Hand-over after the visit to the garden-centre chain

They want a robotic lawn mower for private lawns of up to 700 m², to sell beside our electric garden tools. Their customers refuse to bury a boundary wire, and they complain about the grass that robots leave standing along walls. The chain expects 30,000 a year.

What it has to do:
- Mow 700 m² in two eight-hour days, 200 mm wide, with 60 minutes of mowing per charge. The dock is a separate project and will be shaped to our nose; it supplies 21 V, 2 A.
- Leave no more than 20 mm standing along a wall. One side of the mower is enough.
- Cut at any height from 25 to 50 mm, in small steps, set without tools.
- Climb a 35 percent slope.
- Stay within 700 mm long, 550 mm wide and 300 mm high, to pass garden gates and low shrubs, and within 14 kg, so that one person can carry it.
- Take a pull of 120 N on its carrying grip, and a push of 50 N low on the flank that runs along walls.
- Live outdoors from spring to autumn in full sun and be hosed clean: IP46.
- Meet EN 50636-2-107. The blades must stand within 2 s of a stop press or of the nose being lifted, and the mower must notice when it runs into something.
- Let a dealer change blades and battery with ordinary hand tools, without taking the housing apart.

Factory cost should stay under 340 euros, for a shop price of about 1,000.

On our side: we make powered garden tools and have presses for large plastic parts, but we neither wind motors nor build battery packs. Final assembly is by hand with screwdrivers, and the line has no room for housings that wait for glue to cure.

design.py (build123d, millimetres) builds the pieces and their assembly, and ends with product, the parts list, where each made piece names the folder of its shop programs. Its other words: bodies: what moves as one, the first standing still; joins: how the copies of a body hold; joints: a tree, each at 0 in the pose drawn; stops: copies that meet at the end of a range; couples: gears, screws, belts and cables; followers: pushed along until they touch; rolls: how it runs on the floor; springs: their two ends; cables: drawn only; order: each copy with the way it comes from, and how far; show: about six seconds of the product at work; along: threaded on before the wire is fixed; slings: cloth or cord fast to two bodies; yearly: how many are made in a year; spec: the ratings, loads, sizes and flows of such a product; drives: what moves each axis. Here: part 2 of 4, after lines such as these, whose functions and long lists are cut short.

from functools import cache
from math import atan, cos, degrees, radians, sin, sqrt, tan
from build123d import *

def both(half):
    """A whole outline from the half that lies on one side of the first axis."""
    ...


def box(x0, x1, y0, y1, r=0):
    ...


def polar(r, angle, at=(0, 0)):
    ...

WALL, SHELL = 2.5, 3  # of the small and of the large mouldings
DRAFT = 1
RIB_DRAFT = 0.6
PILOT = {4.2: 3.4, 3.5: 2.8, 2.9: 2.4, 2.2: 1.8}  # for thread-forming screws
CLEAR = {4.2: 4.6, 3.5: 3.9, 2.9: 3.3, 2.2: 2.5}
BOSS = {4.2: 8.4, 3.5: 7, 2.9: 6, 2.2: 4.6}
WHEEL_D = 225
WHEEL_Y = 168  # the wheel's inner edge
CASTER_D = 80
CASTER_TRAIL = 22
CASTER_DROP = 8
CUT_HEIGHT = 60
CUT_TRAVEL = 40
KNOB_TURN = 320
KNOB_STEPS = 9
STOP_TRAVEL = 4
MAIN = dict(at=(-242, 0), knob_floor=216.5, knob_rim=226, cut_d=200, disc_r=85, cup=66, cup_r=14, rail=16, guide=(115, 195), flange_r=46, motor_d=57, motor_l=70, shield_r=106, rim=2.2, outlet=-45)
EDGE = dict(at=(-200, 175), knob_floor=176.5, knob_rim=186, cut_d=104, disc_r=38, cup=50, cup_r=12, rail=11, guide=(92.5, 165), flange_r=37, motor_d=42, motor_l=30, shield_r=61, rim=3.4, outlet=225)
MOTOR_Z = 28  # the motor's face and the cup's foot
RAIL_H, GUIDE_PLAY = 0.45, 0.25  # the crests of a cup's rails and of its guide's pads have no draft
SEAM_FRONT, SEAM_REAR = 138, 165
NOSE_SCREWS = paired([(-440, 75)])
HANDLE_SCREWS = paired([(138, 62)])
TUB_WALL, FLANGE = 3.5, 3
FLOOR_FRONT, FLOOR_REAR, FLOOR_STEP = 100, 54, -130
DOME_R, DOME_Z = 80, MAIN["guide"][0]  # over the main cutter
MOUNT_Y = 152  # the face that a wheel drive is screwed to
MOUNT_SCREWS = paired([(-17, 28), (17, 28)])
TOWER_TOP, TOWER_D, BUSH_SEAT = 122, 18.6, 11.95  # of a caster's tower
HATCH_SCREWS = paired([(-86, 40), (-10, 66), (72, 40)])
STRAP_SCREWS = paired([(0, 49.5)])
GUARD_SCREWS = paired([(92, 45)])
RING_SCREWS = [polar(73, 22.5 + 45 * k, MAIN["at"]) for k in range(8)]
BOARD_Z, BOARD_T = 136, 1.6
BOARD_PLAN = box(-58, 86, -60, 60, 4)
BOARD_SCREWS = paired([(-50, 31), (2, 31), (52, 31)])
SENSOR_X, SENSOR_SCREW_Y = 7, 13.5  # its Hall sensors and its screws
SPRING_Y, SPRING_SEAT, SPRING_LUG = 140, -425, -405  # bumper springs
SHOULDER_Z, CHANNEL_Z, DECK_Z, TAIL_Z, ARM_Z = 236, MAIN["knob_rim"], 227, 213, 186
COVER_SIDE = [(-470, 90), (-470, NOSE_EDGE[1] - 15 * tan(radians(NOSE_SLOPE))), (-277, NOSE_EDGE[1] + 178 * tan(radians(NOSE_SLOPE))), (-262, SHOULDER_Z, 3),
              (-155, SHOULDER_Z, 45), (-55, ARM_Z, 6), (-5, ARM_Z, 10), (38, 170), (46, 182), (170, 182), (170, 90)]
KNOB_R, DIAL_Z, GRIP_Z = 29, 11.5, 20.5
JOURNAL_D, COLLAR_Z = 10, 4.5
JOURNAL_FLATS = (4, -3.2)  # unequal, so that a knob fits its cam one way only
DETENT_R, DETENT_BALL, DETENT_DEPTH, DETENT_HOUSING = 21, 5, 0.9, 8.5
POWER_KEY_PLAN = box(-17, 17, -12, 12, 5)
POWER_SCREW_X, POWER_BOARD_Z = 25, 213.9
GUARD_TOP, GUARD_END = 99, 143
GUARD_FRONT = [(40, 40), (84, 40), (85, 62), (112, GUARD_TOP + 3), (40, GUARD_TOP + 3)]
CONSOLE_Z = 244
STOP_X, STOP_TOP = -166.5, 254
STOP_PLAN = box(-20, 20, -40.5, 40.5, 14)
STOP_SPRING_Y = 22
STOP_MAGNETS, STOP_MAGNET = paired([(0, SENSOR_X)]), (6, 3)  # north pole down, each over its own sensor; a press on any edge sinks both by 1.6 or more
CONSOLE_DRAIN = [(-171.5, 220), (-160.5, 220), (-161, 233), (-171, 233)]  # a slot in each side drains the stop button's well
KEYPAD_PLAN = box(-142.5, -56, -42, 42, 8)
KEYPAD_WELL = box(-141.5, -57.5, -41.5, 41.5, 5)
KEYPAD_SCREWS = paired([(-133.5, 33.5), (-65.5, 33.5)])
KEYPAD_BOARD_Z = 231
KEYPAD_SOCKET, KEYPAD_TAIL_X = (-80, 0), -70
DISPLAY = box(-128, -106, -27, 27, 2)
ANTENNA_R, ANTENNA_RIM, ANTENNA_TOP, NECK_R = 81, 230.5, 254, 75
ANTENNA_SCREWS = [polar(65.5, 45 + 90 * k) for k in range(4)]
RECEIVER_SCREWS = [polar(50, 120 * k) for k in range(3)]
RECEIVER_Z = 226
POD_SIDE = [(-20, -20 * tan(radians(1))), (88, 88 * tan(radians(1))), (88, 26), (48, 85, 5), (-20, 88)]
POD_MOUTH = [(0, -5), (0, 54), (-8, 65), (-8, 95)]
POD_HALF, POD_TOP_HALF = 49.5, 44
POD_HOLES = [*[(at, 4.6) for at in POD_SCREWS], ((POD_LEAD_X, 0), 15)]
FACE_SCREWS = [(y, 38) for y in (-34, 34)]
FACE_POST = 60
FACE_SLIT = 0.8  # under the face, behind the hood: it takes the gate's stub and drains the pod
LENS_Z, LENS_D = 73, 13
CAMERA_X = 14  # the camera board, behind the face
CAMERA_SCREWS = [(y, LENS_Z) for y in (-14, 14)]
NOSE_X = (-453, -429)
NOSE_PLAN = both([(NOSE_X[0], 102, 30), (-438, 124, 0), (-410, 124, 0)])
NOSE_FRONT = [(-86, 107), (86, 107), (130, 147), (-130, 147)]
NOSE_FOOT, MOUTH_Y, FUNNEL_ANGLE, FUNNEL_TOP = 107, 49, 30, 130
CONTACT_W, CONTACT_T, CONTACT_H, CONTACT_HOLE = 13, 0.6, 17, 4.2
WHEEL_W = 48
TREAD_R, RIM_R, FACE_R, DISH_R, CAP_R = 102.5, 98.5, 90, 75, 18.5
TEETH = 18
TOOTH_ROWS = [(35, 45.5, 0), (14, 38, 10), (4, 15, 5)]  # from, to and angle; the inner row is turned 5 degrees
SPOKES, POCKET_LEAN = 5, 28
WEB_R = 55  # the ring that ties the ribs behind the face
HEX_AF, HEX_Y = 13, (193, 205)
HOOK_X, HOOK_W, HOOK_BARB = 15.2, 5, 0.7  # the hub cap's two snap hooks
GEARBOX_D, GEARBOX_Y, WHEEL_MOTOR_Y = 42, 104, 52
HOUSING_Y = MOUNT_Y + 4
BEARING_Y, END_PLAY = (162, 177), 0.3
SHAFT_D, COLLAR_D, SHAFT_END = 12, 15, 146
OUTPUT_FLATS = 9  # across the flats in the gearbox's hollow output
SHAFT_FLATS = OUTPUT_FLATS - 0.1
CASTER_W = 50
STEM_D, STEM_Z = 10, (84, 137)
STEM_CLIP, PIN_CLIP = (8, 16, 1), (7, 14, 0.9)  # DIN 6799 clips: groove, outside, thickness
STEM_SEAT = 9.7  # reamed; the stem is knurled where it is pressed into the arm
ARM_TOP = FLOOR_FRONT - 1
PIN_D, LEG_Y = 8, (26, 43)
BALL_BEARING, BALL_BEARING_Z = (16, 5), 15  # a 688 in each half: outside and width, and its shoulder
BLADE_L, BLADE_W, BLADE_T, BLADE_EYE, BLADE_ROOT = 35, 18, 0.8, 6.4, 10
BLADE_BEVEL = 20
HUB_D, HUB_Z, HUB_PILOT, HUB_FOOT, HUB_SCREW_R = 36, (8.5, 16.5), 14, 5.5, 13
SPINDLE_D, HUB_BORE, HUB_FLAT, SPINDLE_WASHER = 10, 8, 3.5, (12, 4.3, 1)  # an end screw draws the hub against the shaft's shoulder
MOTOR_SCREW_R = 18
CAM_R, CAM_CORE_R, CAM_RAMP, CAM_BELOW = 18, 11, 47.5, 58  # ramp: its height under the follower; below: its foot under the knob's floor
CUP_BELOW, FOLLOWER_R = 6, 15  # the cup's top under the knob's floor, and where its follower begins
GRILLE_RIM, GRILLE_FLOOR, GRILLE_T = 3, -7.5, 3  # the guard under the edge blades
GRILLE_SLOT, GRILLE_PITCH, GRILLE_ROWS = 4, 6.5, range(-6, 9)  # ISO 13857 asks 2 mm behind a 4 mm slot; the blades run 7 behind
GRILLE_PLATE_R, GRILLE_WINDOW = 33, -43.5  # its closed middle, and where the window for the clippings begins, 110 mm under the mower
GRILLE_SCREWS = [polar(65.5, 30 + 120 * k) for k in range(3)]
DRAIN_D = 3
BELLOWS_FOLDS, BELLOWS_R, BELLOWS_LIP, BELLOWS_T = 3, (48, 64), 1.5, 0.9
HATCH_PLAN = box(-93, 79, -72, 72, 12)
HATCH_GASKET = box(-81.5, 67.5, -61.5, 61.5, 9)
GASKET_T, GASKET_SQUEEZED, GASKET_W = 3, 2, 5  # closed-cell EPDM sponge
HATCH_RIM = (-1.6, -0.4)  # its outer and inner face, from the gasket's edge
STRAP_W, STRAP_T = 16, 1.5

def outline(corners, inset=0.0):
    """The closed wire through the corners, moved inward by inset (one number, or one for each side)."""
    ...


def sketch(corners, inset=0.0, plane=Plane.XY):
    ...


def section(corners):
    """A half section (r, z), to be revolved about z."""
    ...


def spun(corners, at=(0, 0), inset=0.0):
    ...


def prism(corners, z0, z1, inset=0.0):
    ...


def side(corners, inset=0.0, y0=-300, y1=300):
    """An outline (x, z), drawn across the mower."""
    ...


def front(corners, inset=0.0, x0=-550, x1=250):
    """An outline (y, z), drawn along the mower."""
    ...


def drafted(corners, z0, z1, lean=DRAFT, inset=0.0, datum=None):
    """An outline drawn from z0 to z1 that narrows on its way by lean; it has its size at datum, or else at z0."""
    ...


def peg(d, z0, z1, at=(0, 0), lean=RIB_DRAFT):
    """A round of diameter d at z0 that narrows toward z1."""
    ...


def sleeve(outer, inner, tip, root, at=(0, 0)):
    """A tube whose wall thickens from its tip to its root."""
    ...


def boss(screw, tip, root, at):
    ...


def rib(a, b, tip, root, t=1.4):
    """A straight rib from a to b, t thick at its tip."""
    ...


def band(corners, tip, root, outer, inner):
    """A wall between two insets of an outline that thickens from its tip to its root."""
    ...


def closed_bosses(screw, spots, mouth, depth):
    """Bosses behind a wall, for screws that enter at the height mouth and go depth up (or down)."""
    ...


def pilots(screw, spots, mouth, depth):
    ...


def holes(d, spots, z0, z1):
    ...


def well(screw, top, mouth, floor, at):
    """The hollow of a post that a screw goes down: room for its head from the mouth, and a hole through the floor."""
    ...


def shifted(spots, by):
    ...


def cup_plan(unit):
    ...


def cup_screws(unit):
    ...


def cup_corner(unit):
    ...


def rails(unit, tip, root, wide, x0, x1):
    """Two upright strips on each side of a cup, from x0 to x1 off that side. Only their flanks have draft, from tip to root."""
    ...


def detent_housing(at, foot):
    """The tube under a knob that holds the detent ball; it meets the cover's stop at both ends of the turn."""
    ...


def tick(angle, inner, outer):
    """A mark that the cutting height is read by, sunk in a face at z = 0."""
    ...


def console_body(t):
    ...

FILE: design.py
def console_seat():
    """What the console stands on: the channel's floor, the slope behind it and the deck."""
    return (side(COVER_SIDE) & prism(box(-250, 0, -70, 70), 100, CHANNEL_Z)) + drafted(box(-90.3, 0, -70, 70), DECK_Z, 100, -1.5) + side(CONSOLE_DRAIN, 0, -70, 70)


@cache
def make_console():
    with BuildPart() as console:
        add(console_body(0))
        fillet(console.edges().group_by(Axis.Z)[-1], 1.8)
        add([console_body(WALL), console_seat()], mode=Mode.SUBTRACT)
        add(band(KEYPAD_WELL, DECK_Z + 1.4, CONSOLE_Z - 1, 0, 1.5))
        add([boss(3.5, KEYPAD_BOARD_Z + BOARD_T, CONSOLE_Z - WALL, at) for at in KEYPAD_SCREWS])
        add(Pos(STOP_X, 0) * prism(STOP_PLAN, CONSOLE_Z - WALL, CONSOLE_Z, -0.4), mode=Mode.SUBTRACT)
        add(prism(KEYPAD_PLAN, CONSOLE_Z - 0.6, CONSOLE_Z, -0.2), mode=Mode.SUBTRACT)
        add([prism(DISPLAY, CONSOLE_Z - WALL, CONSOLE_Z), prism(DISPLAY, CONSOLE_Z - 1.4, CONSOLE_Z, -2.1), prism(box(KEYPAD_TAIL_X - 1, KEYPAD_TAIL_X + 1, -6, 6), CONSOLE_Z - WALL, CONSOLE_Z)], mode=Mode.SUBTRACT)
    return console.part


@cache
def make_stop_button():
    shoulder, foot, top = CONSOLE_Z - WALL - DECK_Z, STOP_TRAVEL, STOP_TOP - DECK_Z
    with BuildPart() as button:
        add(drafted(STOP_PLAN, shoulder, top, 2))
        chamfer(button.edges().group_by(Axis.Z)[-1], 3)
        add(drafted(STOP_PLAN, shoulder, foot, RIB_DRAFT, -1.8))
        add([drafted(STOP_PLAN, shoulder - 2, foot - 1, -RIB_DRAFT, 0.2), drafted(STOP_PLAN, shoulder - 3, top - WALL, 4, 2)], mode=Mode.SUBTRACT)
        add([*[sleeve(6.2, 2.8, top - 9, top - WALL, (0, y)) for y in (-STOP_SPRING_Y, STOP_SPRING_Y)], *[sleeve(STOP_MAGNET[0] + 2.6, STOP_MAGNET[0] - 0.8, foot + 0.5, top - WALL, at) for at in STOP_MAGNETS]])
        add([peg(STOP_MAGNET[0] + 0.2, foot + 0.5, foot + 0.5 + STOP_MAGNET[1], at) for at in STOP_MAGNETS], mode=Mode.SUBTRACT)
    return button.part


@cache
def make_antenna_cap():
    top = ANTENNA_TOP - ANTENNA_RIM
    with BuildPart() as cap:
        revolve(section([(0, top), (40, top), (ANTENNA_R - 0.5, top - 1, 3.5), (ANTENNA_R, 0, 1), (ANTENNA_R - WALL + 0.4, 0), (ANTENNA_R - WALL, 0.6),
                         (ANTENNA_R - WALL - 0.05, 3.2), (ANTENNA_R - 3.7, 3.2), (ANTENNA_R - 3.9, top - 1 - WALL, 0.8), (40, top - WALL), (0, top - WALL)]), Axis.Z)
        add([boss(4.2, TAIL_Z + WALL - ANTENNA_RIM, top - WALL, at) for at in ANTENNA_SCREWS])
    return cap.part


@cache
def make_antenna_base():
    rim = ANTENNA_RIM - TAIL_Z
    with BuildPart() as base:
        revolve(section([(8, 0), (70.6, 0), (70.6, 1.5), (NECK_R - 0.5, 1.5), (NECK_R, rim - 2), (78.1, rim - 2), (78.1, rim + 0.5), (76.85, rim + 0.5), (76.75, rim + 6), (74.4, rim + 6),
                         (74.3, rim + 0.5), (NECK_R - WALL, rim + 0.5), (NECK_R - WALL - 0.3, 4), (70.3, 4), (70.2, WALL), (8, WALL)]), Axis.Z)
        add([boss(2.9, RECEIVER_Z - TAIL_Z, WALL, at) for at in RECEIVER_SCREWS])
        add(holes(CLEAR[4.2], ANTENNA_SCREWS, 0, WALL), mode=Mode.SUBTRACT)
    return base.part


def pod_body(t):
    """The camera pod as a solid along x, t inside its outer face."""
    ends = [(POD_HALF + 0.4, -10), (POD_TOP_HALF + 1.2, 80, 6), (POD_TOP_HALF - 6, 88.3, 6)]
    across = [(y, z, *r) for z, y, *r in both([(z, y, *r) for y, z, *r in ends])]
    with BuildPart() as body:
        add(side(POD_SIDE, [t, t, t, t, 0]))
        add(Plane.YZ * Solid.make_loft([Pos(0, -2.7 * (x + 20) / 62, x) * outline(across, [t + (x * tan(radians(1.3)) if k % 2 == 0 and k != 2 else 0) for k in range(6)]) for x in (-21, 110)], ruled=True), mode=Mode.INTERSECT)
        for s in (-1, 1):  # the chamfers down the back
            slope = Pos(88, s * 39, 26) * Rot(0, -degrees(atan(40 / 59)), 0) * Rot(0, 0, s * 40)
            add(slope * prism(box(-t, 40, -60, 60), -60, 140), mode=Mode.SUBTRACT)
    return body.part


def pod_ahead(back):
    """All that lies in front of the pod's mouth, set back by back."""
    return side([*[(x + back, z) for x, z in POD_MOUTH], (-40, 95), (-40, -5)])


@cache
def make_pod():
    with BuildPart() as room:
        add(pod_body(WALL))
        add([Plane.YZ * boss(3.5, FACE_POST, 95, at) for at in FACE_SCREWS], mode=Mode.SUBTRACT)
    with BuildPart() as pod:
        add(pod_body(0))
        add([room.part, pod_ahead(0)], mode=Mode.SUBTRACT)
        add([peg(d, -1, 6, at, 0) for at, d in POD_HOLES], mode=Mode.SUBTRACT)
    return pod.part


@cache
def make_pod_face():
    glass = POD_MOUTH[2][0] + 1.5
    with BuildPart() as face:
        add(pod_ahead(1.5 + WALL) - pod_ahead(1.5))
        add(pod_body(WALL + 0.2), mode=Mode.INTERSECT)
        add(prism(box(0, FACE_POST, -POD_HALF, POD_HALF), 0, WALL + FACE_SLIT), mode=Mode.SUBTRACT)
        add([Plane.YZ * part for part in (*[peg(10.4, FACE_POST, 2, at, -RIB_DRAFT) for at in FACE_SCREWS], *[boss(2.2, CAMERA_X, glass + WALL, at) for at in CAMERA_SCREWS])])
        add([Plane.YZ * part for part in (*[well(3.5, FACE_POST, 0, WALL, at) for at in FACE_SCREWS], peg(LENS_D + 0.1, glass + 1, glass - 1, (0, LENS_Z), 0), peg(LENS_D - 3, glass, glass + 3, (0, LENS_Z), 0))], mode=Mode.SUBTRACT)
    return face.part


def funnel(hand):
    """The frame of a charging contact: on top of the funnel's wall, x through the wall and y along it."""
    x, y = NOSE_X[0] + 1.5 + (MOUTH_Y - 28) * tan(radians(FUNNEL_ANGLE)), 28
    return Pos(x, hand * y, FUNNEL_TOP) * Rot(0, 0, hand * FUNNEL_ANGLE)


def nose_mouth():
    return drafted(box(NOSE_X[0] - 5, NOSE_X[0] + 2.9, -MOUTH_Y + 2, MOUTH_Y - 2), NOSE_FOOT + 3.7, SEAM_FRONT, -2)


@cache
def make_nose_insert():
    top, back = SEAM_FRONT - FLANGE, NOSE_X[1]
    with BuildPart() as room:
        add(drafted(NOSE_PLAN, top + 1, NOSE_FOOT - 1, inset=2.2, datum=top) & front(NOSE_FRONT, 2.2))
        add([*[funnel(hand) * rib((0.9, -hand * 13), (0.9, hand * 27), 0, NOSE_FOOT - FUNNEL_TOP, 1.8) for hand in (-1, 1)],
             *[funnel(hand) * boss(2.9, 0, NOSE_FOOT - FUNNEL_TOP, (CONTACT_HOLE, 0)) for hand in (-1, 1)],
             rib((back - 2.4, -17.5), (back - 2.4, 17.5), top - 0.5, NOSE_FOOT, 1.8), rib((back - 9, 0), (back - 2.4, 0), top - 1, NOSE_FOOT, 1.6),
             *[peg(12, top, NOSE_FOOT, at, -RIB_DRAFT) for at in NOSE_SCREWS]], mode=Mode.SUBTRACT)
    with BuildPart() as insert:
        add(drafted(NOSE_PLAN, top, NOSE_FOOT - 1) & front(NOSE_FRONT))
        add([room.part, side([(back, 100), (back - 1.2, 140), (-400, 140), (-400, 100)]), nose_mouth(),
             *[well(4.2, top, NOSE_FOOT - 1, WALL, at) for at in NOSE_SCREWS]], mode=Mode.SUBTRACT)
    return insert.part


def handle_body(t):
    top = SEAM_REAR - FLANGE
    return drafted(box(129.5, 149.8, -92, 92, 8), top + t, 145, 2, t, top) & side([(120, 170), (120, 149.5), (136, 149.5, 8), (156, 158), (156, 170)], [0, t, t, 0, 0])


@cache
def make_handle():
    top = SEAM_REAR - FLANGE
    with BuildPart() as room:
        add(handle_body(WALL))
        add([rib((125, y), (155, y), top - 0.5, 145, 1.3) for y in (-40, -20, 0, 20, 40)] + [peg(13.4, top, 145, at, -DRAFT) for at in HANDLE_SCREWS], mode=Mode.SUBTRACT)
    with BuildPart() as handle:
        add(handle_body(0))
        add(room.part, mode=Mode.SUBTRACT)
        add([well(4.2, top, 145, WALL, at) for at in HANDLE_SCREWS], mode=Mode.SUBTRACT)
    return handle.part


def guard_body(t):
    low = FLOOR_REAR - SHELL
    return drafted(box(60, GUARD_END, -79, 79, 8), GUARD_TOP + t, 45, DRAFT, t, GUARD_TOP) & side([(50, 110), (50, low), (114, low, 8), (150, 85), (150, 110)], [0, t, t, 0, 0])


@cache
def make_rear_guard():
    with BuildPart() as room:
        add(guard_body(SHELL))
        add([rib((108, y), (145, y), GUARD_TOP - 2, 50, 1.1) for y in range(-54, 55, 18)], mode=Mode.SUBTRACT)
    with BuildPart() as guard:
        add(guard_body(0))
        add(room.part, mode=Mode.SUBTRACT)
        add(side(GUARD_FRONT), mode=Mode.SUBTRACT)
        add(holes(CLEAR[4.2], GUARD_SCREWS, FLOOR_REAR - SHELL, FLOOR_REAR), mode=Mode.SUBTRACT)
        add([drafted(box(109, 115, y - 5, y + 5, 2), 45, 62, -2) for y in range(-45, 46, 18)], mode=Mode.SUBTRACT)
    return guard.part


# ---------------------------------------------------------------- drive wheels

def wheel_pockets(t):
    """The pockets in the wheel's face, grown by t: five long ones in the spokes and five deep ones between them."""
    long = both([(17, 4.5, 0), (29.5, 14, 3), (85, 8.8, 0)])
    deep = both([(90, 35.5, 0)]) + [(33.5, 0, 2.5)]
    pockets = []
    for corners, depth, turn in ((long, 3.5, 90), (deep, 7.5, 90 + 180 / SPOKES)):
        floor = WHEEL_W - depth - t
        dish = spun([(CAP_R + 0.6 - t, WHEEL_W + 1), (CAP_R + 1 - t, floor), (DISH_R - 1.3 * depth + 0.35 * t, floor, 3 + t), (DISH_R + 1.3 + 1.64 * t, WHEEL_W + 1)])
        pocket = drafted(corners, WHEEL_W + 2, floor - 1, POCKET_LEAN, -t / cos(radians(POCKET_LEAN)), WHEEL_W - 3) & dish
        pockets += [Rot(0, 0, turn + 360 / SPOKES * k) * pocket for k in range(SPOKES)]
    return pockets


@cache
def make_wheel():
    step, hub, end, bore = WHEEL_W - 3.5, HEX_Y[0] - WHEEL_Y, HEX_Y[1] - WHEEL_Y, CAP_R - 2
    web = rib((9, 0), (RIM_R, 0), 8, WHEEL_W, 1.3) & side([(8, hub + 1), (20, hub + 1), (42, 8.5), (RIM_R + 1, 8.5), (RIM_R + 1, WHEEL_W), (8, WHEEL_W)])
    with BuildPart() as room:
        revolve(section([(0, -1), (RIM_R - 2.9, -1), (RIM_R - 3.9, step - SHELL, 1), (FACE_R - SHELL, step - SHELL), (FACE_R - SHELL - 0.1, WHEEL_W - SHELL), (bore + 2.7, WHEEL_W - SHELL), (bore + 2.5, end), (0, end)]), Axis.Z)
        add([*wheel_pockets(SHELL), peg(19.6, hub, end + 1, lean=-DRAFT), sleeve(2 * WEB_R + 1.3, 2 * WEB_R - 1.3, 10, WHEEL_W), *[Rot(0, 0, a) * web for a in range(90, 450, 180 // SPOKES)]], mode=Mode.SUBTRACT)
    with BuildPart() as wheel:
        revolve(section([(0, 0), (RIM_R, 0), (RIM_R - 0.45, step), (FACE_R + 0.05, step), (FACE_R, WHEEL_W), (bore + 0.3, WHEEL_W), (bore, WHEEL_W - 0.3), (bore, WHEEL_W - 3), (bore - 0.2, end + 3), (0, end + 3)]), Axis.Z)
        add([*wheel_pockets(0), room.part, drafted([polar((HEX_AF + 0.06) / sqrt(3), 60 * k) for k in range(6)], end, hub - 1, -RIB_DRAFT), *holes(6.6, [(0, 0)], end, end + 3)], mode=Mode.SUBTRACT)
        add([Rot(0, 0, a) * prism(box(HOOK_X - 2.6, HOOK_X + 0.1, -HOOK_W / 2 - 0.3, HOOK_W / 2 + 0.3), end, end + 3) for a in (0, 180)], mode=Mode.SUBTRACT)
        add(rim_keys())
    return wheel.part


def rim_keys():
    """Ribs round the rim that key the tread, one under each outer and each middle tooth."""
    return [rib(polar(RIM_R - 1.5, a), polar(RIM_R + 1.6, a), WHEEL_W - 5, 0, 1.4) for a in range(90, 450, 180 // TEETH)]


@cache
def make_tread():
    step = WHEEL_W - 3.5
    with BuildPart() as tread:
        add(tyre())
        add([spun([(0, 0), (RIM_R, 0), (RIM_R - 0.45, step), (FACE_R + 0.05, step), (FACE_R, WHEEL_W), (0, WHEEL_W)]), *rim_keys()], mode=Mode.SUBTRACT)
    return tread.part


@cache
def tyre():
    """The tread's outside, filled in."""
    with BuildPart() as body:
        revolve(section([(0, 0), (TREAD_R, 0, 1.5), (TREAD_R, WHEEL_W - 2.2, 1.5), (FACE_R + 4, WHEEL_W), (0, WHEEL_W)]), Axis.Z)
        teeth = []
        for z0, z1, turn in TOOTH_ROWS:
            root, crest = box(-4.4, 4.4, z0, z1), box(-2.2, 2.2, z0 + 1, z1 - 1)
            tooth = Solid.make_loft([Plane.YZ.offset(r) * outline(c) for r, c in ((TREAD_R - 0.8, root), (WHEEL_D / 2 - 0.02, crest))], ruled=True)
            teeth += [Rot(0, 0, 90 + turn + 360 / TEETH * k) * tooth for k in range(TEETH)]
        add(teeth)
    return body.part

@cache
def make_hub_cap():
    well, catch = CAP_R - 2, HEX_Y[1] - WHEEL_Y - WHEEL_W - 0.05
    hook = side([(HOOK_X - 1.6, 1), (HOOK_X - 1.3, catch - 3), (HOOK_X - 0.5, catch - 3), (HOOK_X + HOOK_BARB, catch - 0.6), (HOOK_X + HOOK_BARB, catch), (HOOK_X, catch), (HOOK_X, 1)])
    hook &= drafted(box(0, 20, -HOOK_W / 2, HOOK_W / 2), 1, catch - 4, RIB_DRAFT)
    with BuildPart() as cap:
        revolve(section([(0, 2.5), (CAP_R - 0.3, 2.5, 1.5), (CAP_R, 0), (well - 0.1, 0), (well - 0.15, -1.5), (well - 0.5, -2), (well - 1.7, -2), (well - 1.8, 0.3), (0, 0.3)]), Axis.Z)
        add([hook, Rot(0, 0, 180) * hook])
    return cap.part


@cache
def make_caster_half():
    """Half of the ball; z runs along the axle from the joint between the halves. The bearing's seat is 0.1 tight, more than the moulding scatters."""
    r, w, seat, shoulder = CASTER_D / 2, CASTER_W / 2, BALL_BEARING[0] / 2 - 0.05, BALL_BEARING_Z
    with BuildPart() as half:
        revolve(section([(r, 0), (r - 0.8, 9, 30), (r - 11, w, 7), (9.8, w), (9.5, w - 0.3), (9.5, w - 2), (9.4, w - 5), (seat + 0.3, w - 5), (seat, w - 5.3), (seat, shoulder), (6.8, shoulder), (7, 0),
                         (9.2, 0), (9.35, shoulder - 3), (10.6, shoulder - 1.5), (10.7, w - 7.5), (12, w - 6), (12.2, w - 3), (r - 12.6, w - 3, 4), (r - 3.7, 8.1, 27), (r - 3, 0)]), Axis.Z)
        web = rib((8, 0), (r, 0), 0.5, w, 1.5) & spun([(8.5, 0), (r - 1.5, 0), (r - 2.6, 8), (r - 12, w - 2), (11, w - 2), (11, w - 6.5), (8.5, w - 6.5)])
        with PolarLocations(0, 6):
            add(web)
        # a tongue on one side and a rebate on the other locate the halves for welding
        add(spun([(r - 3, 1), (r - 2.9, -1.5), (r - 1.9, -1.5), (r - 1.6, -1.1), (r - 1.6, 1)]) & prism(box(-r, r, 2, r), -2, 2))
        add(spun([(r - 3.6, 0), (r - 1.55, 0), (r - 1.6, 1.7), (r - 3.6, 1.7)]) & prism(box(-r, r, -r, -1.7), -2, 2), mode=Mode.SUBTRACT)
    return half.part


def make_caster_cap():
    with BuildPart() as cap:
        revolve(section([(0, 0), (9.8, 0), (9.75, -1.6), (9.2, -2), (8, -2), (7.9, -1.4), (0, -1.4)]), Axis.Z)
    return cap.part


def make_tower_cap():
    """Stretched over a caster's tower, it shuts the stem's bore off from the sealed room. z = 0 is the tower's top."""
    grip, room, roof = TOWER_D / 2 - 0.25, STEM_CLIP[1] / 2 + 0.3, STEM_Z[1] - TOWER_TOP + 1
    with BuildPart() as cap:
        revolve(section([(0, roof + 1), (room + 1, roof + 1, 1.4), (room + 1.15, 2.4), (grip + 1.2, 1.5), (grip + 1.3, -3.6), (grip + 0.4, -3.6), (grip + 0.05, -3.1), (grip, 1.1),
                         (room + 0.15, 1.7), (room, roof, 0.4), (0, roof)]), Axis.Z)
    return cap.part


def arm_body(t):
    plan = [(-13, -13, 12), (14, -13, 12), (34, 20, 8), (34, LEG_Y[1], 5), (8, LEG_Y[1], 5), (8, 21, 3), (-13, 10, 12)]
    return drafted(plan, ARM_TOP - 0.8 * t, 30 - t, -RIB_DRAFT, t, CASTER_D / 2)


def arm_clearance(t):
    """The room for the ball under the arm's crown; t stands for the wall between it and the leg's hollow."""
    return front([(-30, 20), (LEG_Y[0] + 0.1 + t, 20), (LEG_Y[0] - 0.65 + 1.6 * t, 86 + 5 * t), (-30, 86 + 5 * t)], 0, -40, 60)


@cache
def make_caster_arm():
    """The swivel's axis is z, and heights count from the lawn."""
    with BuildPart() as room:
        add(arm_body(3.2))
        add([arm_clearance(3) - front([(-40, 10), (LEG_Y[0] + 0.27, 10), (LEG_Y[0] - 0.81, 110), (-40, 110)], 0, -50, 70),
             *[rib((0, 0), end, 87, ARM_TOP, 1.6) for end in ((22, LEG_Y[0] + 1), (-15, 0), (0, -15))]], mode=Mode.SUBTRACT)
    with BuildPart() as arm:
        add(arm_body(0) - arm_clearance(0))
        add(room.part, mode=Mode.SUBTRACT)
        add(peg(15.4, STEM_Z[0], ARM_TOP - 1, lean=-DRAFT))
        add([spun([(0, STEM_Z[0]), (STEM_SEAT / 2, STEM_Z[0]), (STEM_SEAT / 2, ARM_TOP - 0.4), (STEM_D / 2 + 0.3, ARM_TOP), (0, ARM_TOP)]),
             caster_axle() * peg(PIN_D - 0.1, -60, -LEG_Y[0] + 2, lean=0)], mode=Mode.SUBTRACT)
    return arm.part


def caster_axle():
    """The frame of a caster's ball, from the swivel's foot: z points away from the arm's leg."""
    return Pos(CASTER_TRAIL, 0, CASTER_D / 2) * Rot(90, 0, 0)


STEM_GROOVE = TOWER_TOP + 1 + CASTER_DROP - STEM_Z[0]
STEM_L = STEM_Z[1] - STEM_Z[0]


STEM_R, PIN_R, MAGNET_SEAT = STEM_D / 2 - 0.1, PIN_D / 2 - 0.025, (6.05, 3)


def make_caster_stem():
    r, seat = STEM_R, MAGNET_SEAT[0] / 2
    with BuildPart() as stem:
        revolve(section([(0, 0), (r - 0.5, 0), (r, 0.5), (r, STEM_GROOVE), (STEM_CLIP[0] / 2, STEM_GROOVE), (STEM_CLIP[0] / 2, STEM_GROOVE + STEM_CLIP[2] + 0.05), (r, STEM_GROOVE + STEM_CLIP[2] + 0.05), (r, STEM_L - 0.5), (r - 0.5, STEM_L),
                         (seat, STEM_L), (seat, STEM_L - MAGNET_SEAT[1]), (0, STEM_L - MAGNET_SEAT[1])]), Axis.Z)
    return stem.part


PIN_HEAD = (10.5, 2)  # it bears on the inner ring only
PIN_GROOVE = CASTER_W / 2 - 4.7 + LEG_Y[1] + 0.1  # from under the head
PIN_L = PIN_GROOVE + 3.6


def make_caster_pin():
    """The head's underside is at z = 0, and the shank points to -z."""
    r = PIN_R
    with BuildPart() as pin:
        revolve(section([(0, PIN_HEAD[1]), (PIN_HEAD[0] / 2 - 0.3, PIN_HEAD[1]), (PIN_HEAD[0] / 2, PIN_HEAD[1] - 0.3), (PIN_HEAD[0] / 2, 0), (r, 0), (r, -PIN_GROOVE), (PIN_CLIP[0] / 2, -PIN_GROOVE),
                         (PIN_CLIP[0] / 2, -PIN_GROOVE - PIN_CLIP[2] - 0.05), (r, -PIN_GROOVE - PIN_CLIP[2] - 0.05), (r, 0.5 - PIN_L), (r - 0.5, -PIN_L), (0, -PIN_L)]), Axis.Z)
    return pin.part


# ---------------------------------------------------------------- wheel drives

MOUNT_PLAN = box(-25, 25, -36, 36, 8)
SEAL_Y = BEARING_Y[1] + 8.4
HOUSING_L = SEAL_Y + 7.3 - HOUSING_Y
INNER_SEAT, OUTER_SEAT = (y - HOUSING_Y for y in BEARING_Y)
SEAT_R, SLIDE_R, SHOULDER_R, SEAL_R = 13.99, 14.01, 12.9, 14.99  # for the 6001 bearings: N7 at the wheel; G7 inboard, where the outer ring slides and sets the end play
FACE_GLAND = (16.2, 1.15)  # radius and depth, for a 28 x 1.5 O-ring round the gearbox's spigot
INNER_BORE = [(FACE_GLAND[0] + 0.2, 0), (FACE_GLAND[0], 0.2), FACE_GLAND, (14.45, FACE_GLAND[1]), (14.15, FACE_GLAND[1] + 0.3), (14.15, INNER_SEAT - 0.6),
              (SLIDE_R, INNER_SEAT), (SLIDE_R, INNER_SEAT + 8 + END_PLAY), (SHOULDER_R, INNER_SEAT + 8 + END_PLAY)]
OUTER_BORE = [(SHOULDER_R, OUTER_SEAT), (SEAT_R, OUTER_SEAT), (SEAT_R, OUTER_SEAT + 8), (SEAT_R + 0.3, SEAL_Y - HOUSING_Y), (SEAL_R, SEAL_Y - HOUSING_Y), (SEAL_R, HOUSING_L - 0.6), (SEAL_R + 0.3, HOUSING_L)]


@cache
def make_bearing_housing():
    """z = 0 is the face that lies on the gearbox's flange. Seats for two 6001 bearings and a 15 x 30 x 7 seal."""
    with BuildPart() as housing:
        add(housing_blank())
        revolve(section([(0, 0), *INNER_BORE, *OUTER_BORE, (0, HOUSING_L)]), Axis.Z, mode=Mode.SUBTRACT)
    return housing.part


@cache
def housing_blank():
    """The bearing housing without its bore."""
    with BuildPart() as blank:
        add(drafted(MOUNT_PLAN, 0, 3.5, 3))
        revolve(section([(0, 1), (19.5, 1), (19.5, 3.5), (17.4, 3.5, 1.5), (16.85, HOUSING_L), (0, HOUSING_L)]), Axis.Z)
        gusset = drafted(box(15, 35, -1, 1), 24, 2, -2) & spun([(15, 2), (32, 2), (32, 4), (16, 23), (15, 23)])
        add([Rot(0, 0, a) * gusset for a in (90, 270)])
        add([peg(CLEAR[4.2], 0, 3.5, at, -3) for at in MOUNT_SCREWS], mode=Mode.SUBTRACT)
    return blank.part


SHAFT_GROOVE = BEARING_Y[0] - 1.1 - SHAFT_END
SHAFT_SHOULDER = BEARING_Y[1] + 8 - SHAFT_END
SHAFT_L, SHAFT_HEX, FLATS_L = HEX_Y[1] - SHAFT_END, HEX_Y[1] - HEX_Y[0], 12
JOURNAL_FIT, CLIP_GROOVE = 0.01, (11.5, 1.1)  # k5 under the bearings; groove for DIN 471 12 x 1
WHEEL_THREAD = (14, 18)  # tapped and drilled depth of the M6


def make_wheel_shaft():
    """z = 0 is the end that goes into the gearbox. The groove takes a DIN 471 circlip."""
    r, big, root, wide = (SHAFT_D + JOURNAL_FIT) / 2, COLLAR_D / 2, CLIP_GROOVE[0] / 2, CLIP_GROOVE[1]
    tapped, drilled = SHAFT_L - WHEEL_THREAD[0], SHAFT_L - WHEEL_THREAD[1]
    with BuildPart() as shaft:
        revolve(section([(0, 0), (r - 0.5, 0), (r, 0.5), (r, SHAFT_GROOVE), (root, SHAFT_GROOVE), (root, SHAFT_GROOVE + wide), (r, SHAFT_GROOVE + wide), (r, SHAFT_SHOULDER),
                         (big - 0.3, SHAFT_SHOULDER), (big, SHAFT_SHOULDER + 0.3), (big, SHAFT_L - 0.5), (big - 0.5, SHAFT_L), (3, SHAFT_L), (3, tapped), (2.5, tapped), (2.5, drilled), (0, drilled - 0.91)]), Axis.Z)
        add([prism(box(-9, 9, s * SHAFT_FLATS / 2, s * 9), 0, FLATS_L) for s in (-1, 1)], mode=Mode.SUBTRACT)
        add([Rot(0, 0, 60 * k) * prism(box(-9, 9, HEX_AF / 2, 9), SHAFT_L - SHAFT_HEX, SHAFT_L) for k in range(6)], mode=Mode.SUBTRACT)
    return shaft.part


def make_gearbox_case():
    """The parts of the bought gearmotor count z from the mower's centre line."""
    r = GEARBOX_D / 2
    with BuildPart() as case:
        add([spun([(0, GEARBOX_Y), (r, GEARBOX_Y), (r, MOUNT_Y), (14.1, MOUNT_Y), (14.1, HOUSING_Y + 2.5), (0, HOUSING_Y + 2.5)]), prism(MOUNT_PLAN, MOUNT_Y, HOUSING_Y)])
        add([spun([(0, GEARBOX_Y), (5, GEARBOX_Y), (5, 108), (18.5, 108), (18.5, 133.9), (19.6, 133.9), (19.6, 138), (9.05, 138), (9.05, 160), (0, 160)]), *[peg(CLEAR[4.2], MOUNT_Y, HOUSING_Y, at, 0) for at in MOUNT_SCREWS]], mode=Mode.SUBTRACT)
    return case.part


def make_gearbox_output():
    with BuildPart() as carrier:
        add([spun([(0, 134), (19.5, 134), (19.5, 137.9), (9, 137.9), (9, 157.5), (0, 157.5)]), *[peg(14, 127, 134, polar(11, 120 * k), 0) for k in range(3)]])
        add(peg(SHAFT_D + 0.06, SHAFT_END - 0.5, 158, lean=0) & prism(box(-9, 9, -OUTPUT_FLATS / 2 - 0.02, OUTPUT_FLATS / 2 + 0.02), 140, 160), mode=Mode.SUBTRACT)
    return carrier.part


def make_gearbox_input():
    with BuildPart() as sun:
        revolve(section([(0, 116), (2, 116), (2, 107), (3.5, 107), (3.5, 126.5), (0, 126.5)]), Axis.Z)
    return sun.part


def make_wheel_stator():
    r = GEARBOX_D / 2
    with BuildPart() as stator:
        revolve(section([(0, WHEEL_MOTOR_Y), (r, WHEEL_MOTOR_Y, 2), (r, GEARBOX_Y), (2.03, GEARBOX_Y), (2.03, 97), (11, 97), (11, 62), (2.03, 62), (2.03, 55), (0, 55)]), Axis.Z)
    return stator.part


def make_wheel_rotor():
    with BuildPart() as rotor:
        revolve(section([(0, 55.2), (2, 55.2), (2, 62.2), (10.5, 62.2), (10.5, 96.8), (2, 96.8), (2, 116), (0, 116)]), Axis.Z)
    return rotor.part


# ---------------------------------------------------------------- cutters

def cup_top(unit):
    return unit["knob_floor"] - CUP_BELOW - CUT_HEIGHT


def cup_outlet(unit):
    """The notch at a corner of the cup's top by which the motor's lead leaves. It opens into the cam's hole, through which the plug goes first."""
    return Rot(0, 0, unit["outlet"]) * drafted(box(CAM_R - 4, cup_corner(unit) + 3, -3.2, 3.2, 1), cup_top(unit) - 15, cup_top(unit) + 1, -DRAFT)


def cup(unit):
    """The motor's cup slides in the tub's guide; its follower rests on the height cam, so the cutter can ride up over a bump.

    Until its knob is on, the cam stands on the motor's back, 0.5 under its place, and four ribs centre it under its bearing.
    """
    top, nose = cup_top(unit), 1.25
    slope = atan(CUT_TRAVEL / radians(KNOB_TURN) / FOLLOWER_R)
    tip = unit["knob_floor"] - CAM_BELOW + CAM_RAMP - CUT_HEIGHT + nose / cos(slope) - nose
    lip = [(unit["flange_r"] - 4, MOTOR_Z), (unit["flange_r"] - 4, MOTOR_Z + 1.2), (unit["flange_r"], MOTOR_Z + 1.2)] if unit is MAIN else [(unit["flange_r"], MOTOR_Z)]
    with BuildPart() as part:
        add([drafted(cup_plan(unit), MOTOR_Z, top, RIB_DRAFT), spun([(0, MOTOR_Z), *lip, (unit["flange_r"] - 0.05, MOTOR_Z + 3), (0, MOTOR_Z + 3)]), *closed_bosses(3.5, cup_screws(unit), MOTOR_Z, 10.8),
             *rails(unit, top - 3, MOTOR_Z + 2, 1.2, -1.9, RAIL_H)])
        add([drafted(cup_plan(unit), MOTOR_Z, top - WALL, RIB_DRAFT, WALL), cup_outlet(unit), *pilots(3.5, cup_screws(unit), MOTOR_Z, 10.8),
             peg(2 * CAM_R + 1.4, top - WALL, top, lean=0) - prism(box(FOLLOWER_R, 30, -2.5, 2.5), top - 4, top + 1)], mode=Mode.SUBTRACT)
        add([Rot(0, 0, 90 * k) * rib((CAM_R + 1, 0), (unit["cup"] / 2 - 2.4, 0), MOTOR_Z + unit["motor_l"] + 0.5, top - 1, 1.2) for k in range(4)])
        add(front([(-nose, top - 1), (-nose, tip, nose - 0.01), (nose, tip, nose - 0.01), (nose, top - 1)], 0, FOLLOWER_R, unit["cup"] / 2 - WALL))
    return part.part


def motor_screws():
    return [polar(MOTOR_SCREW_R, 45 + 90 * k) for k in range(4)]


def shield_notch(unit):
    """Lets a key reach the hub's set screw."""
    return front([(-4.6, 0), (4.6, 0), (3.6, 16), (-3.6, 16)], 0, unit["shield_r"] - 6, unit["shield_r"] + 2)


def shield_flat(unit):
    return unit["flange_r"] + (18 if unit is MAIN else 1)


def shield(unit):
    """Closes the cup, carries the motor and a 10 x 22 x 7 seal, and guards the disc from above."""
    r, flat, under = unit["shield_r"], shield_flat(unit), MOTOR_Z - 3
    with BuildPart() as part:
        revolve(section([(6.6, MOTOR_Z), (flat, MOTOR_Z), (r - 0.6, 20, 4), (r, 3), (r - unit["rim"], 3), (r - unit["rim"] - 0.6, 17.8, 2), (flat - 0.5, under), (13.4, under), (13.25, under - 7.5), (11.3, under - 7.5),
                         (10.96, under - 7.1), (10.96, under), (6.6, under)]), Axis.Z)
        add([*holes(4.5, motor_screws(), under, MOTOR_Z), *holes(CLEAR[3.5], cup_screws(unit), under, MOTOR_Z), shield_notch(unit)], mode=Mode.SUBTRACT)
    return part.part


def pivots(unit):
    return [polar(unit["cut_d"] / 2 - (BLADE_L - BLADE_ROOT), 120 * k) for k in range(3)]


def hub_screws():
    return [polar(HUB_SCREW_R, 60 + 120 * k) for k in range(3)]


BLADE_PAD, INSERT_HOLE = 1.2, 5  # a heat-set insert M4x8 is melted into each pad, in a hole of d + 1


def disc_knee(unit):
    return 48 if unit is MAIN else 26


def disc(unit):
    r, knee, top = unit["disc_r"], disc_knee(unit), HUB_Z[0]
    with BuildPart() as part:
        revolve(section([(HUB_PILOT / 2 + 0.05, top), (20, top), (knee + 0.6, 2.2 + WALL), (r - 2.2, 2.2 + WALL), (r - 2, 8), (r, 8), (r - 0.2, 2.2, 1.5), (knee, 2.2), (19.4, top - WALL), (HUB_PILOT / 2 + 0.05, top - WALL)]), Axis.Z)
        add([spun([(0, BLADE_PAD), (5, BLADE_PAD), (5.1, 3.4), (4.9, 11.4), (0, 11.4)], at) for at in pivots(unit)])
        add([*[peg(INSERT_HOLE, BLADE_PAD, BLADE_PAD + 9, at) for at in pivots(unit)], *holes(4.5, hub_screws(), top - WALL, top)], mode=Mode.SUBTRACT)
    return part.part


def make_main_cup():
    return cup(MAIN)


def make_edge_cup():
    return cup(EDGE)


def make_main_shield():
    return shield(MAIN)


def make_edge_shield():
    """Three lugs carry the guard; the hole drains the cup."""
    lug = GRILLE_RIM + 13.3
    with BuildPart() as part:
        add(shield(EDGE))
        add([peg(BOSS[3.5], lug, GRILLE_RIM, at, -DRAFT) for at in GRILLE_SCREWS])
        add([rib(Vector(*at).normalized() * (EDGE["shield_r"] - 2), at, lug - 1, GRILLE_RIM, 2.2) for at in GRILLE_SCREWS])
        add([*holes(DRAIN_D, [polar(24, 135)], MOTOR_Z - 3, MOTOR_Z), *pilots(3.5, GRILLE_SCREWS, GRILLE_RIM, 11.5)], mode=Mode.SUBTRACT)
    return part.part


def grille_body(t):
    """The edge guard as a solid, t inside its outer face. Its bevel lets it skid over the turf."""
    r = EDGE["shield_r"]
    return spun([(0, GRILLE_FLOOR), (r - 6, GRILLE_FLOOR), (r, GRILLE_FLOOR + 6), (r + 0.1, GRILLE_RIM), (0, GRILLE_RIM)], inset=[t, t, t, 0, 0])


def grille_slots():
    """They run the way the mower goes, so that the grass stands up through them; a cross bar and the rim tie the bars."""
    rows = [(k * GRILLE_PITCH - GRILLE_SLOT / 2, k * GRILLE_PITCH + GRILLE_SLOT / 2) for k in GRILLE_ROWS] + [(-70, GRILLE_WINDOW)]
    starts = [max(sqrt(max(GRILLE_PLATE_R ** 2 - ((y0 + y1) / 2) ** 2, 0)), 1.5) for y0, y1 in rows]
    return [drafted(box(s * x, s * 70, y0, y1, 1), GRILLE_FLOOR - 1, GRILLE_RIM - 4, 2, datum=GRILLE_FLOOR) for x, (y0, y1) in zip(starts, rows) for s in (-1, 1)]


def make_edge_guard():
    """Shuts the edge blades in from below and from the side. Its tongue clocks it and fills the shield's notch."""
    r = EDGE["shield_r"]
    with BuildPart() as guard:
        add(grille_body(0))
        with PolarLocations(0, len(GRILLE_SCREWS), 30):
            add(prism([(r - 2, -6.5), (r + 9.5, -4.5, 4), (r + 9.5, 4.5, 4), (r - 2, 6.5)], GRILLE_RIM - WALL, GRILLE_RIM))
        add([grille_body(GRILLE_T), *grille_slots(), *holes(CLEAR[3.5], GRILLE_SCREWS, GRILLE_RIM - WALL, GRILLE_RIM)], mode=Mode.SUBTRACT)
        add(drafted(box(r - 2.7, r - 0.3, -3.6, 3.6), GRILLE_RIM - 1, 15.5))
    return guard.part


def make_main_disc():
    return disc(MAIN)


def make_edge_disc():
    return disc(EDGE)


SET_SCREW_Z = sum(HUB_Z) / 2


def make_hub():
    r, pilot = HUB_D / 2, HUB_PILOT / 2
    with BuildPart() as hub:
        revolve(section([(HUB_BORE / 2, HUB_FOOT), (pilot - 0.5, HUB_FOOT), (pilot, HUB_FOOT + 0.5), (pilot, HUB_Z[0]), (r - 0.3, HUB_Z[0]), (r, HUB_Z[0] + 0.3), (r, HUB_Z[1]),
                         (HUB_BORE / 2, HUB_Z[1])]), Axis.Z)
        add([*[peg(4, *HUB_Z, at, 0) for at in hub_screws()], Pos(0, 0, SET_SCREW_Z) * Rot(0, 90, 0) * peg(4, 0, r + 1, lean=0)], mode=Mode.SUBTRACT)
    return hub.part


BLADE_PLAN = both([(-BLADE_ROOT, 5, 0.8), (-1, BLADE_W / 2, 0), (BLADE_L - BLADE_ROOT, BLADE_W / 2, 0)])
BLADE_LAND = 0.1


def make_blade():
    run = 1.5 / tan(radians(BLADE_BEVEL))
    with BuildPart() as blade:
        extrude(sketch(BLADE_PLAN), BLADE_T, dir=(0, 0, 1))
        Cylinder(BLADE_EYE / 2, 4, mode=Mode.SUBTRACT)
        add([front([(s * BLADE_W / 2, BLADE_LAND), (s * (BLADE_W / 2 - run), BLADE_LAND + 1.5), (s * BLADE_W / 2, BLADE_LAND + 1.5)], 0, -20, 40) for s in (-1, 1)], mode=Mode.SUBTRACT)
    return blade.part


def ramp(start, end, down):
    """The helical ramp between two angles, lowered by down; it falls by the whole travel over the knob's turn."""
    rings = []
    for k in range(25):
        angle = start + (end - start) * k / 24
        z = CAM_RAMP - down - CUT_TRAVEL * angle / KNOB_TURN
        lean = (k / 12 - 1) * (z + 2) * tan(radians(DRAFT))
        rings.append(Rot(0, 0, angle) * Wire.make_polygon([(8, 0, z), (22, 0, z), (22, lean, -2), (8, lean, -2)]))
    return Solid.make_loft(rings)


@cache
def make_height_cam():
    shoulder, top, r = CAM_BELOW - SHELL - 0.3, CAM_BELOW + DIAL_Z - WALL, JOURNAL_D / 2
    with BuildPart() as cam:
        add([ramp(-20, 330, 0) & peg(2 * CAM_R, 0, CAM_BELOW), peg(2 * CAM_R - 0.4, 0, 2.5, lean=0),
             spun([(0, 0), (CAM_CORE_R + 0.55, 0), (CAM_CORE_R, shoulder), (r, shoulder), (r - 0.03, top - COLLAR_Z), (r - 0.09, top - 0.8), (r - 0.8, top), (0, top)])])
        add([ramp(-9, 322, 2.7) & peg(2 * CAM_R - 4.4, -1, 50), peg(2 * CAM_CORE_R - 3.3, -1, shoulder - 2.2), peg(PILOT[3.5], top, top - 11.5),
             *[front([(y, top - COLLAR_Z), (0.985 * y, top), (2 * y, top), (2 * y, top - COLLAR_Z)], 0, -6, 6) for y in JOURNAL_FLATS]], mode=Mode.SUBTRACT)
    return cam.part


DETENT_ROOF = GRIP_Z - 2.2


@cache
def make_knob():
    """z = 0 is the floor of the knob's pocket; the grip lies along y. Its end marks the highest cut, and the ticks shorten toward the lowest."""
    seat = DIAL_Z - WALL
    grip = box(-6.5, 6.5, -27, 27, 4)
    with BuildPart() as knob:
        revolve(section([(0, DIAL_Z), (KNOB_R - 0.2, DIAL_Z, 1.5), (KNOB_R, 0.8), (KNOB_R - 1.8, 0.8), (KNOB_R - 2, seat + 0.5), (8.1, seat + 0.5), (8, COLLAR_Z), (0, COLLAR_Z)]), Axis.Z)
        add([drafted(grip, DIAL_Z - 1, GRIP_Z, 6, datum=DIAL_Z) & front([(-30, 5), (30, 5), (30, GRIP_Z - 6), (23, GRIP_Z, 8), (-23, GRIP_Z, 8), (-30, GRIP_Z - 6)]),
             detent_housing((0, DETENT_R), 1.2)])
        add([*[drafted(box(-4, 4, a, b, 1.5), COLLAR_Z - 1, DETENT_ROOF, 3) for a, b in ((-22.5, -6.2), (6.2, 15.8))],
             peg(DETENT_BALL + 0.35, 1, DETENT_ROOF - 1, (0, DETENT_R)),
             peg(JOURNAL_D + 0.1, COLLAR_Z, seat) & drafted(box(-6, 6, *sorted(JOURNAL_FLATS)), COLLAR_Z, seat, RIB_DRAFT, -0.08),
             spun([(0, seat), (CLEAR[3.5] / 2, seat), (CLEAR[3.5] / 2, DIAL_Z), (3.42, DIAL_Z), (3.5, GRIP_Z - 2.5), (3.5, GRIP_Z + 1), (0, GRIP_Z + 1)])], mode=Mode.SUBTRACT)
        add([Pos(0, 0, DIAL_Z) * tick(90 + k * KNOB_TURN / (KNOB_STEPS - 1), KNOB_R - 9 + k / 2, KNOB_R - 2.5) for k in range(1, KNOB_STEPS)], mode=Mode.SUBTRACT)
    return knob.part


def make_screw_cap():
    with BuildPart() as cap:
        revolve(section([(0, 0), (3.7, 0), (3.65, -2.1), (3.2, -2.5), (2.2, -2.5), (2.1, -1.3), (0, -1.3)]), Axis.Z)
    return cap.part


BELLOWS_H = DOME_Z - CUT_HEIGHT - MOTOR_Z


def folds(face):
    """The line of the folds from below: face is 1 on the weather side, -1 inside and 0 in the middle of the wall."""
    step, off, corners = (BELLOWS_H - BELLOWS_LIP) / (2 * BELLOWS_FOLDS), face * BELLOWS_T / 2, []
    for k in range(2 * BELLOWS_FOLDS):
        out = -1 if k % 2 else 1
        r, middle, half = BELLOWS_R[out > 0] - out * BELLOWS_T / 2 + off, BELLOWS_LIP / 2 + (k + 0.5) * step, step / 2 - 0.3 + out * off
        corners += [(r, middle - half, half - 0.1), (r, middle + half, half - 0.1)]
    return corners


def make_bellows():
    """z = 0 lies on the shield. Of EPDM of 45 Shore A, it stretches over the whole travel with less than a third of the cutter's weight."""
    lip, seat, neck, rim = MAIN["flange_r"] - 3.8, MAIN["flange_r"] + 1, BELLOWS_R[1] - 2, BELLOWS_R[1] + 4.5
    under = BELLOWS_H - BELLOWS_LIP
    with BuildPart() as bellows:
        revolve(section([(lip, 0), (seat + 2, 0), *folds(1), (rim, under), (rim, BELLOWS_H), (neck + 2, BELLOWS_H), (neck, under + BELLOWS_T),
                         *folds(-1)[::-1], (seat + 2, BELLOWS_T), (seat, BELLOWS_LIP), (lip, BELLOWS_LIP)]), Axis.Z)
    return bellows.part


def make_bellows_ring():
    """z = 0 lies against the tub. Its two rims keep it straight between the screws."""
    r = BELLOWS_R[1]
    with BuildPart() as ring:
        revolve(section([(r + 0.8, -1.2), (r + 5.2, -1.2), (r + 5.2, 0), (r + 14.8, 0), (r + 14.65, -9), (r + 13, -9), (r + 12.9, -3.8), (r + 4.4, -3.8), (r + 2.9, -4.5), (r + 2.8, -9), (r + 0.95, -9)]), Axis.Z)
        add(holes(CLEAR[3.5], shifted(RING_SCREWS, (-MAIN["at"][0], 0)), 0, -3.8), mode=Mode.SUBTRACT)
    return ring.part


def blade_stator(unit):
    """z = 0 is the motor's face."""
    r, long, bore = unit["motor_d"] / 2, unit["motor_l"], 0.24 * unit["motor_d"] + 1.5
    with BuildPart() as stator:
        revolve(section([(5.2, -2.5), (6.5, -2.5), (6.5, 0), (r, 0), (r, long, 2), (0, long), (0, long - 1.5), (11, long - 1.5), (11, long - 9), (bore, long - 9), (bore, 9), (11, 9), (11, 1.5), (5.2, 1.5)]), Axis.Z)
        add([peg(4, 0, 8.5, at, 0) for at in motor_screws()], mode=Mode.SUBTRACT)
    return stator.part


SPINDLE_END, SPINDLE_THREAD = HUB_FOOT + 0.5 - MOTOR_Z, 11  # from the motor's face


def blade_rotor(unit):
    """The shaft is turned down for the hub, with a flat for the set screw and an M4 thread in its end."""
    r, long, magnet = SPINDLE_D / 2, unit["motor_l"], 0.24 * unit["motor_d"] + 1
    end, seat, shoulder = SPINDLE_END, HUB_BORE / 2 - 0.01, HUB_Z[1] - MOTOR_Z
    with BuildPart() as rotor:
        revolve(section([(0, end + SPINDLE_THREAD), (2, end + SPINDLE_THREAD), (2, end), (seat - 0.3, end), (seat, end + 0.3), (seat, shoulder), (r, shoulder), (r, 8.55), (6, 8.55), (6, 9.5),
                         (magnet, 9.5), (magnet, long - 9.5), (6, long - 9.5), (6, long - 8.55), (r, long - 8.55), (r, long - 2), (0, long - 2)]), Axis.Z)
        add(prism(box(HUB_FLAT, 6, -5, 5), end, shoulder), mode=Mode.SUBTRACT)
    return rotor.part


# ---------------------------------------------------------------- battery and electrics

HATCH_DISH = 5.5


def make_hatch():
    """z = 0 lies against the tub's floor; the pads at the screws limit the gasket's squeeze, and the rim holds it in place and keeps a hose's jet off it."""
    face = -GASKET_SQUEEZED
    with BuildPart() as hatch:
        add([drafted(HATCH_PLAN, face, face - WALL, 2), drafted(HATCH_GASKET, face - 1, -HATCH_DISH - WALL, 5, GASKET_W - 2), *[peg(7.4, face - 1, 0, at, 0) for at in HATCH_SCREWS],
             band(HATCH_GASKET, 0, face - 1, *HATCH_RIM)])
        add([drafted(HATCH_GASKET, face, -HATCH_DISH, 5, GASKET_W + 0.5), *holes(CLEAR[4.2], HATCH_SCREWS, 0, face - WALL)], mode=Mode.SUBTRACT)
        add([rib((x, -56), (x, 56), face - 0.4, -HATCH_DISH - 1) for x in (-55, -32, 15, 40)])
    return hatch.part


def flat(corners, t, openings=(), spots=(), d=0):
    """A piece of sheet on z = 0, with its openings and round holes."""
    with BuildPart() as sheet:
        extrude(sketch(corners), t, dir=(0, 0, 1))
        if openings or spots:
            add([*[prism(c, 0, t, inset) for c, inset in openings], *holes(d, spots, 0, t)], mode=Mode.SUBTRACT)
    return sheet.part


def make_hatch_gasket():
    return flat(HATCH_GASKET, GASKET_T, [(HATCH_GASKET, GASKET_W)])


KEYPAD_GASKET, KEYPAD_GASKET_W, KEYPAD_GASKET_T = box(-142.5, -56.5, -42.5, 42.5, 6), 4, 2


def make_keypad_gasket():
    return flat(KEYPAD_GASKET, KEYPAD_GASKET_T, [(KEYPAD_GASKET, KEYPAD_GASKET_W)])


PAD_PLAN, PAD_T = box(-45, 45, -25, 25, 5), 3


def make_battery_pad():
    return flat(PAD_PLAN, PAD_T)


STRAP_PLAN = box(-55, 55, -STRAP_W / 2, STRAP_W / 2, 5)
STRAP_HOLES = [(y, 0) for _, y in STRAP_SCREWS]


def make_strap():
    return flat(STRAP_PLAN, STRAP_T, spots=STRAP_HOLES, d=CLEAR[4.2])


WINDOW_T = 0.75
WINDOW_PLAN = box(DISPLAY[0][0] - 2, DISPLAY[1][0] + 2, DISPLAY[0][1] - 2, DISPLAY[2][1] + 2, 4)


def make_display_window():
    return flat(WINDOW_PLAN, WINDOW_T)


CONTACT_R, CONTACT_FOOT = 1.8, 8.5


def make_contact():
    """The foot lies on z = 0 and the blade hangs down in front of it."""
    out = CONTACT_R + CONTACT_T
    with BuildPart() as contact:
        add(side([(CONTACT_FOOT, 0), (CONTACT_FOOT, CONTACT_T), (-out, CONTACT_T, out), (-out, -CONTACT_H), (-CONTACT_R, -CONTACT_H), (-CONTACT_R, 0, CONTACT_R)], 0, -CONTACT_W / 2, CONTACT_W / 2))
        add(holes(CLEAR[2.9], [(CONTACT_HOLE, 0)], 0, CONTACT_T), mode=Mode.SUBTRACT)
    return contact.part


KEY_SQUEEZE = 1
KEY_SHOULDER = DECK_Z - SHELL - POWER_BOARD_Z - BOARD_T + KEY_SQUEEZE


def make_power_key():
    """z = 0 stands on its board; the shoulder seals under the deck and the stem reaches the switch."""
    shoulder = KEY_SHOULDER - KEY_SQUEEZE
    with BuildPart() as key:
        add([drafted(POWER_KEY_PLAN, shoulder, shoulder + 7, 2, 0.2), drafted(POWER_KEY_PLAN, KEY_SHOULDER, 0, DRAFT, -2)])
        fillet(key.edges().group_by(Axis.Z)[-1], 1.2)
        add([drafted(POWER_KEY_PLAN, shoulder - 1.5, -1, -DRAFT, 0), drafted(POWER_KEY_PLAN, shoulder - 2, shoulder + 5.5, 2, 1.6)], mode=Mode.SUBTRACT)
        add(peg(4, 5.2, shoulder + 6, lean=-2))
    return key.part


SENSOR_PLAN = both([(-9.5, 17.5, 2), (4.5, 17.5, 3), (9.5, 9, 2)])
POWER_PLAN = both([(-29.5, 5.5), (-20.5, 14.5), (20.5, 14.5), (29.5, 5.5)])
KEYPAD_BOARD_PLAN = box(-138, -61, -38, 38, 2)
POWER_SOCKET_X = 10


def make_main_board():
    return flat(BOARD_PLAN, BOARD_T, spots=BOARD_SCREWS, d=3.2)


def make_keypad_board():
    return flat(KEYPAD_BOARD_PLAN, BOARD_T, spots=KEYPAD_SCREWS, d=3.8)


def make_sensor_board():
    return flat(SENSOR_PLAN, BOARD_T, spots=[(0, -SENSOR_SCREW_Y), (0, SENSOR_SCREW_Y)], d=3.2)


def make_power_board():
    return flat(POWER_PLAN, BOARD_T, spots=[(-POWER_SCREW_X, 0), (POWER_SCREW_X, 0)], d=3.2)


# Springs: wire, outside, working coils, free and fitted length
DETENT_Z = DETENT_BALL / 2 - DETENT_DEPTH
DETENT_SEAT = DETENT_Z + sqrt((DETENT_BALL / 2) ** 2 - 1.7 ** 2)
SPRINGS = {"bumper": (1, 11, 5, 24, SPRING_LUG - SPRING_SEAT), "stop": (0.6, 8, 10, 36, STOP_TOP - WALL - DECK_Z), "detent": (0.6, 4.6, 9, 18.5, DETENT_ROOF - 1 - DETENT_SEAT)}


def spring(kind):
    wire, outer, _, _, fitted = SPRINGS[kind]
    return ring(outer, outer - 2 * wire, fitted)


def make_bumper_spring():
    return spring("bumper")


def make_stop_spring():
    return spring("stop")


def make_detent_spring():
    return spring("detent")


# ---------------------------------------------------------------- bought parts

def ring(outer, inner, high):
    with BuildPart() as part:
        revolve(section(box(inner / 2, outer / 2, 0, high)), Axis.Z)
    return part.part


def hexagon(across):
    return [polar(across / sqrt(3), 60 * k) for k in range(6)]

@cache
def tapping_screw(d, length):
    head, high = 0.95 * d, 0.83 * d
    with BuildPart() as screw:
        revolve(section([(0, -length), (0.1 * d, -length), (d / 2, 0.8 * d - length), (d / 2, 0), (head, 0), (head, 0.48 * d), (0.62 * d, high), (0, high)]), Axis.Z)
        add(prism([(x * d, y * d) for x, y in both([(-0.45, 0.09), (-0.09, 0.09), (-0.09, 0.45), (0.09, 0.45), (0.09, 0.09), (0.45, 0.09)])], 0.4 * d, high), mode=Mode.SUBTRACT)
    return screw.part


@cache
def button_screw(d, length):
    head, high, key = {4: (3.8, 2.2, 2.5), 6: (5.25, 3.3, 4)}[d]
    with BuildPart() as screw:
        revolve(section([(0, -length), (0.39 * d, -length), (d / 2, 0.11 * d - length), (d / 2, 0), (head, 0), (head, 0.15 * high), (0.9 * head, 0.42 * high), (0.45 * head, high), (0, high)]), Axis.Z)
        add(prism(hexagon(key), 0.4 * high, high), mode=Mode.SUBTRACT)
    return screw.part


def set_screw():
    with BuildPart() as screw:
        revolve(section([(0, -12), (1.55, -12), (2, -11.5), (2, 0), (0, 0)]), Axis.Z)
        add(prism(hexagon(2), -3, 0), mode=Mode.SUBTRACT)
    return screw.part


def blade_screw():
    """The shoulder, on which the blade swings, ends at z = 0."""
    with BuildPart() as screw:
        revolve(section([(0, -7.5), (1.6, -7.5), (2, -7), (2, 0), (3, 0), (3, BLADE_PAD), (5, BLADE_PAD), (5, BLADE_PAD + 1), (3, BLADE_PAD + 2.4), (0, BLADE_PAD + 2.4)]), Axis.Z)
        add(prism(hexagon(2.5), BLADE_PAD + 0.6, BLADE_PAD + 2.4), mode=Mode.SUBTRACT)
    return screw.part


def insert():
    with BuildPart() as part:
        revolve(section(box(2, 2.5, -8, 0)), Axis.Z)
    return part.part


def lock_nut():
    with BuildPart() as nut:
        add([prism(hexagon(7), 0, 3.2), peg(6.6, 3.2, 5, lean=15)])
        add(peg(4, 0, 5, lean=0), mode=Mode.SUBTRACT)
    return nut.part


def e_clip(groove, outer, t):
    with BuildPart() as clip:
        add(ring(outer, groove, t))
        add(prism([(0, -0.42 * groove), (outer, -0.6 * groove), (outer, 0.6 * groove), (0, 0.42 * groove)], 0, t), mode=Mode.SUBTRACT)
    return clip.part
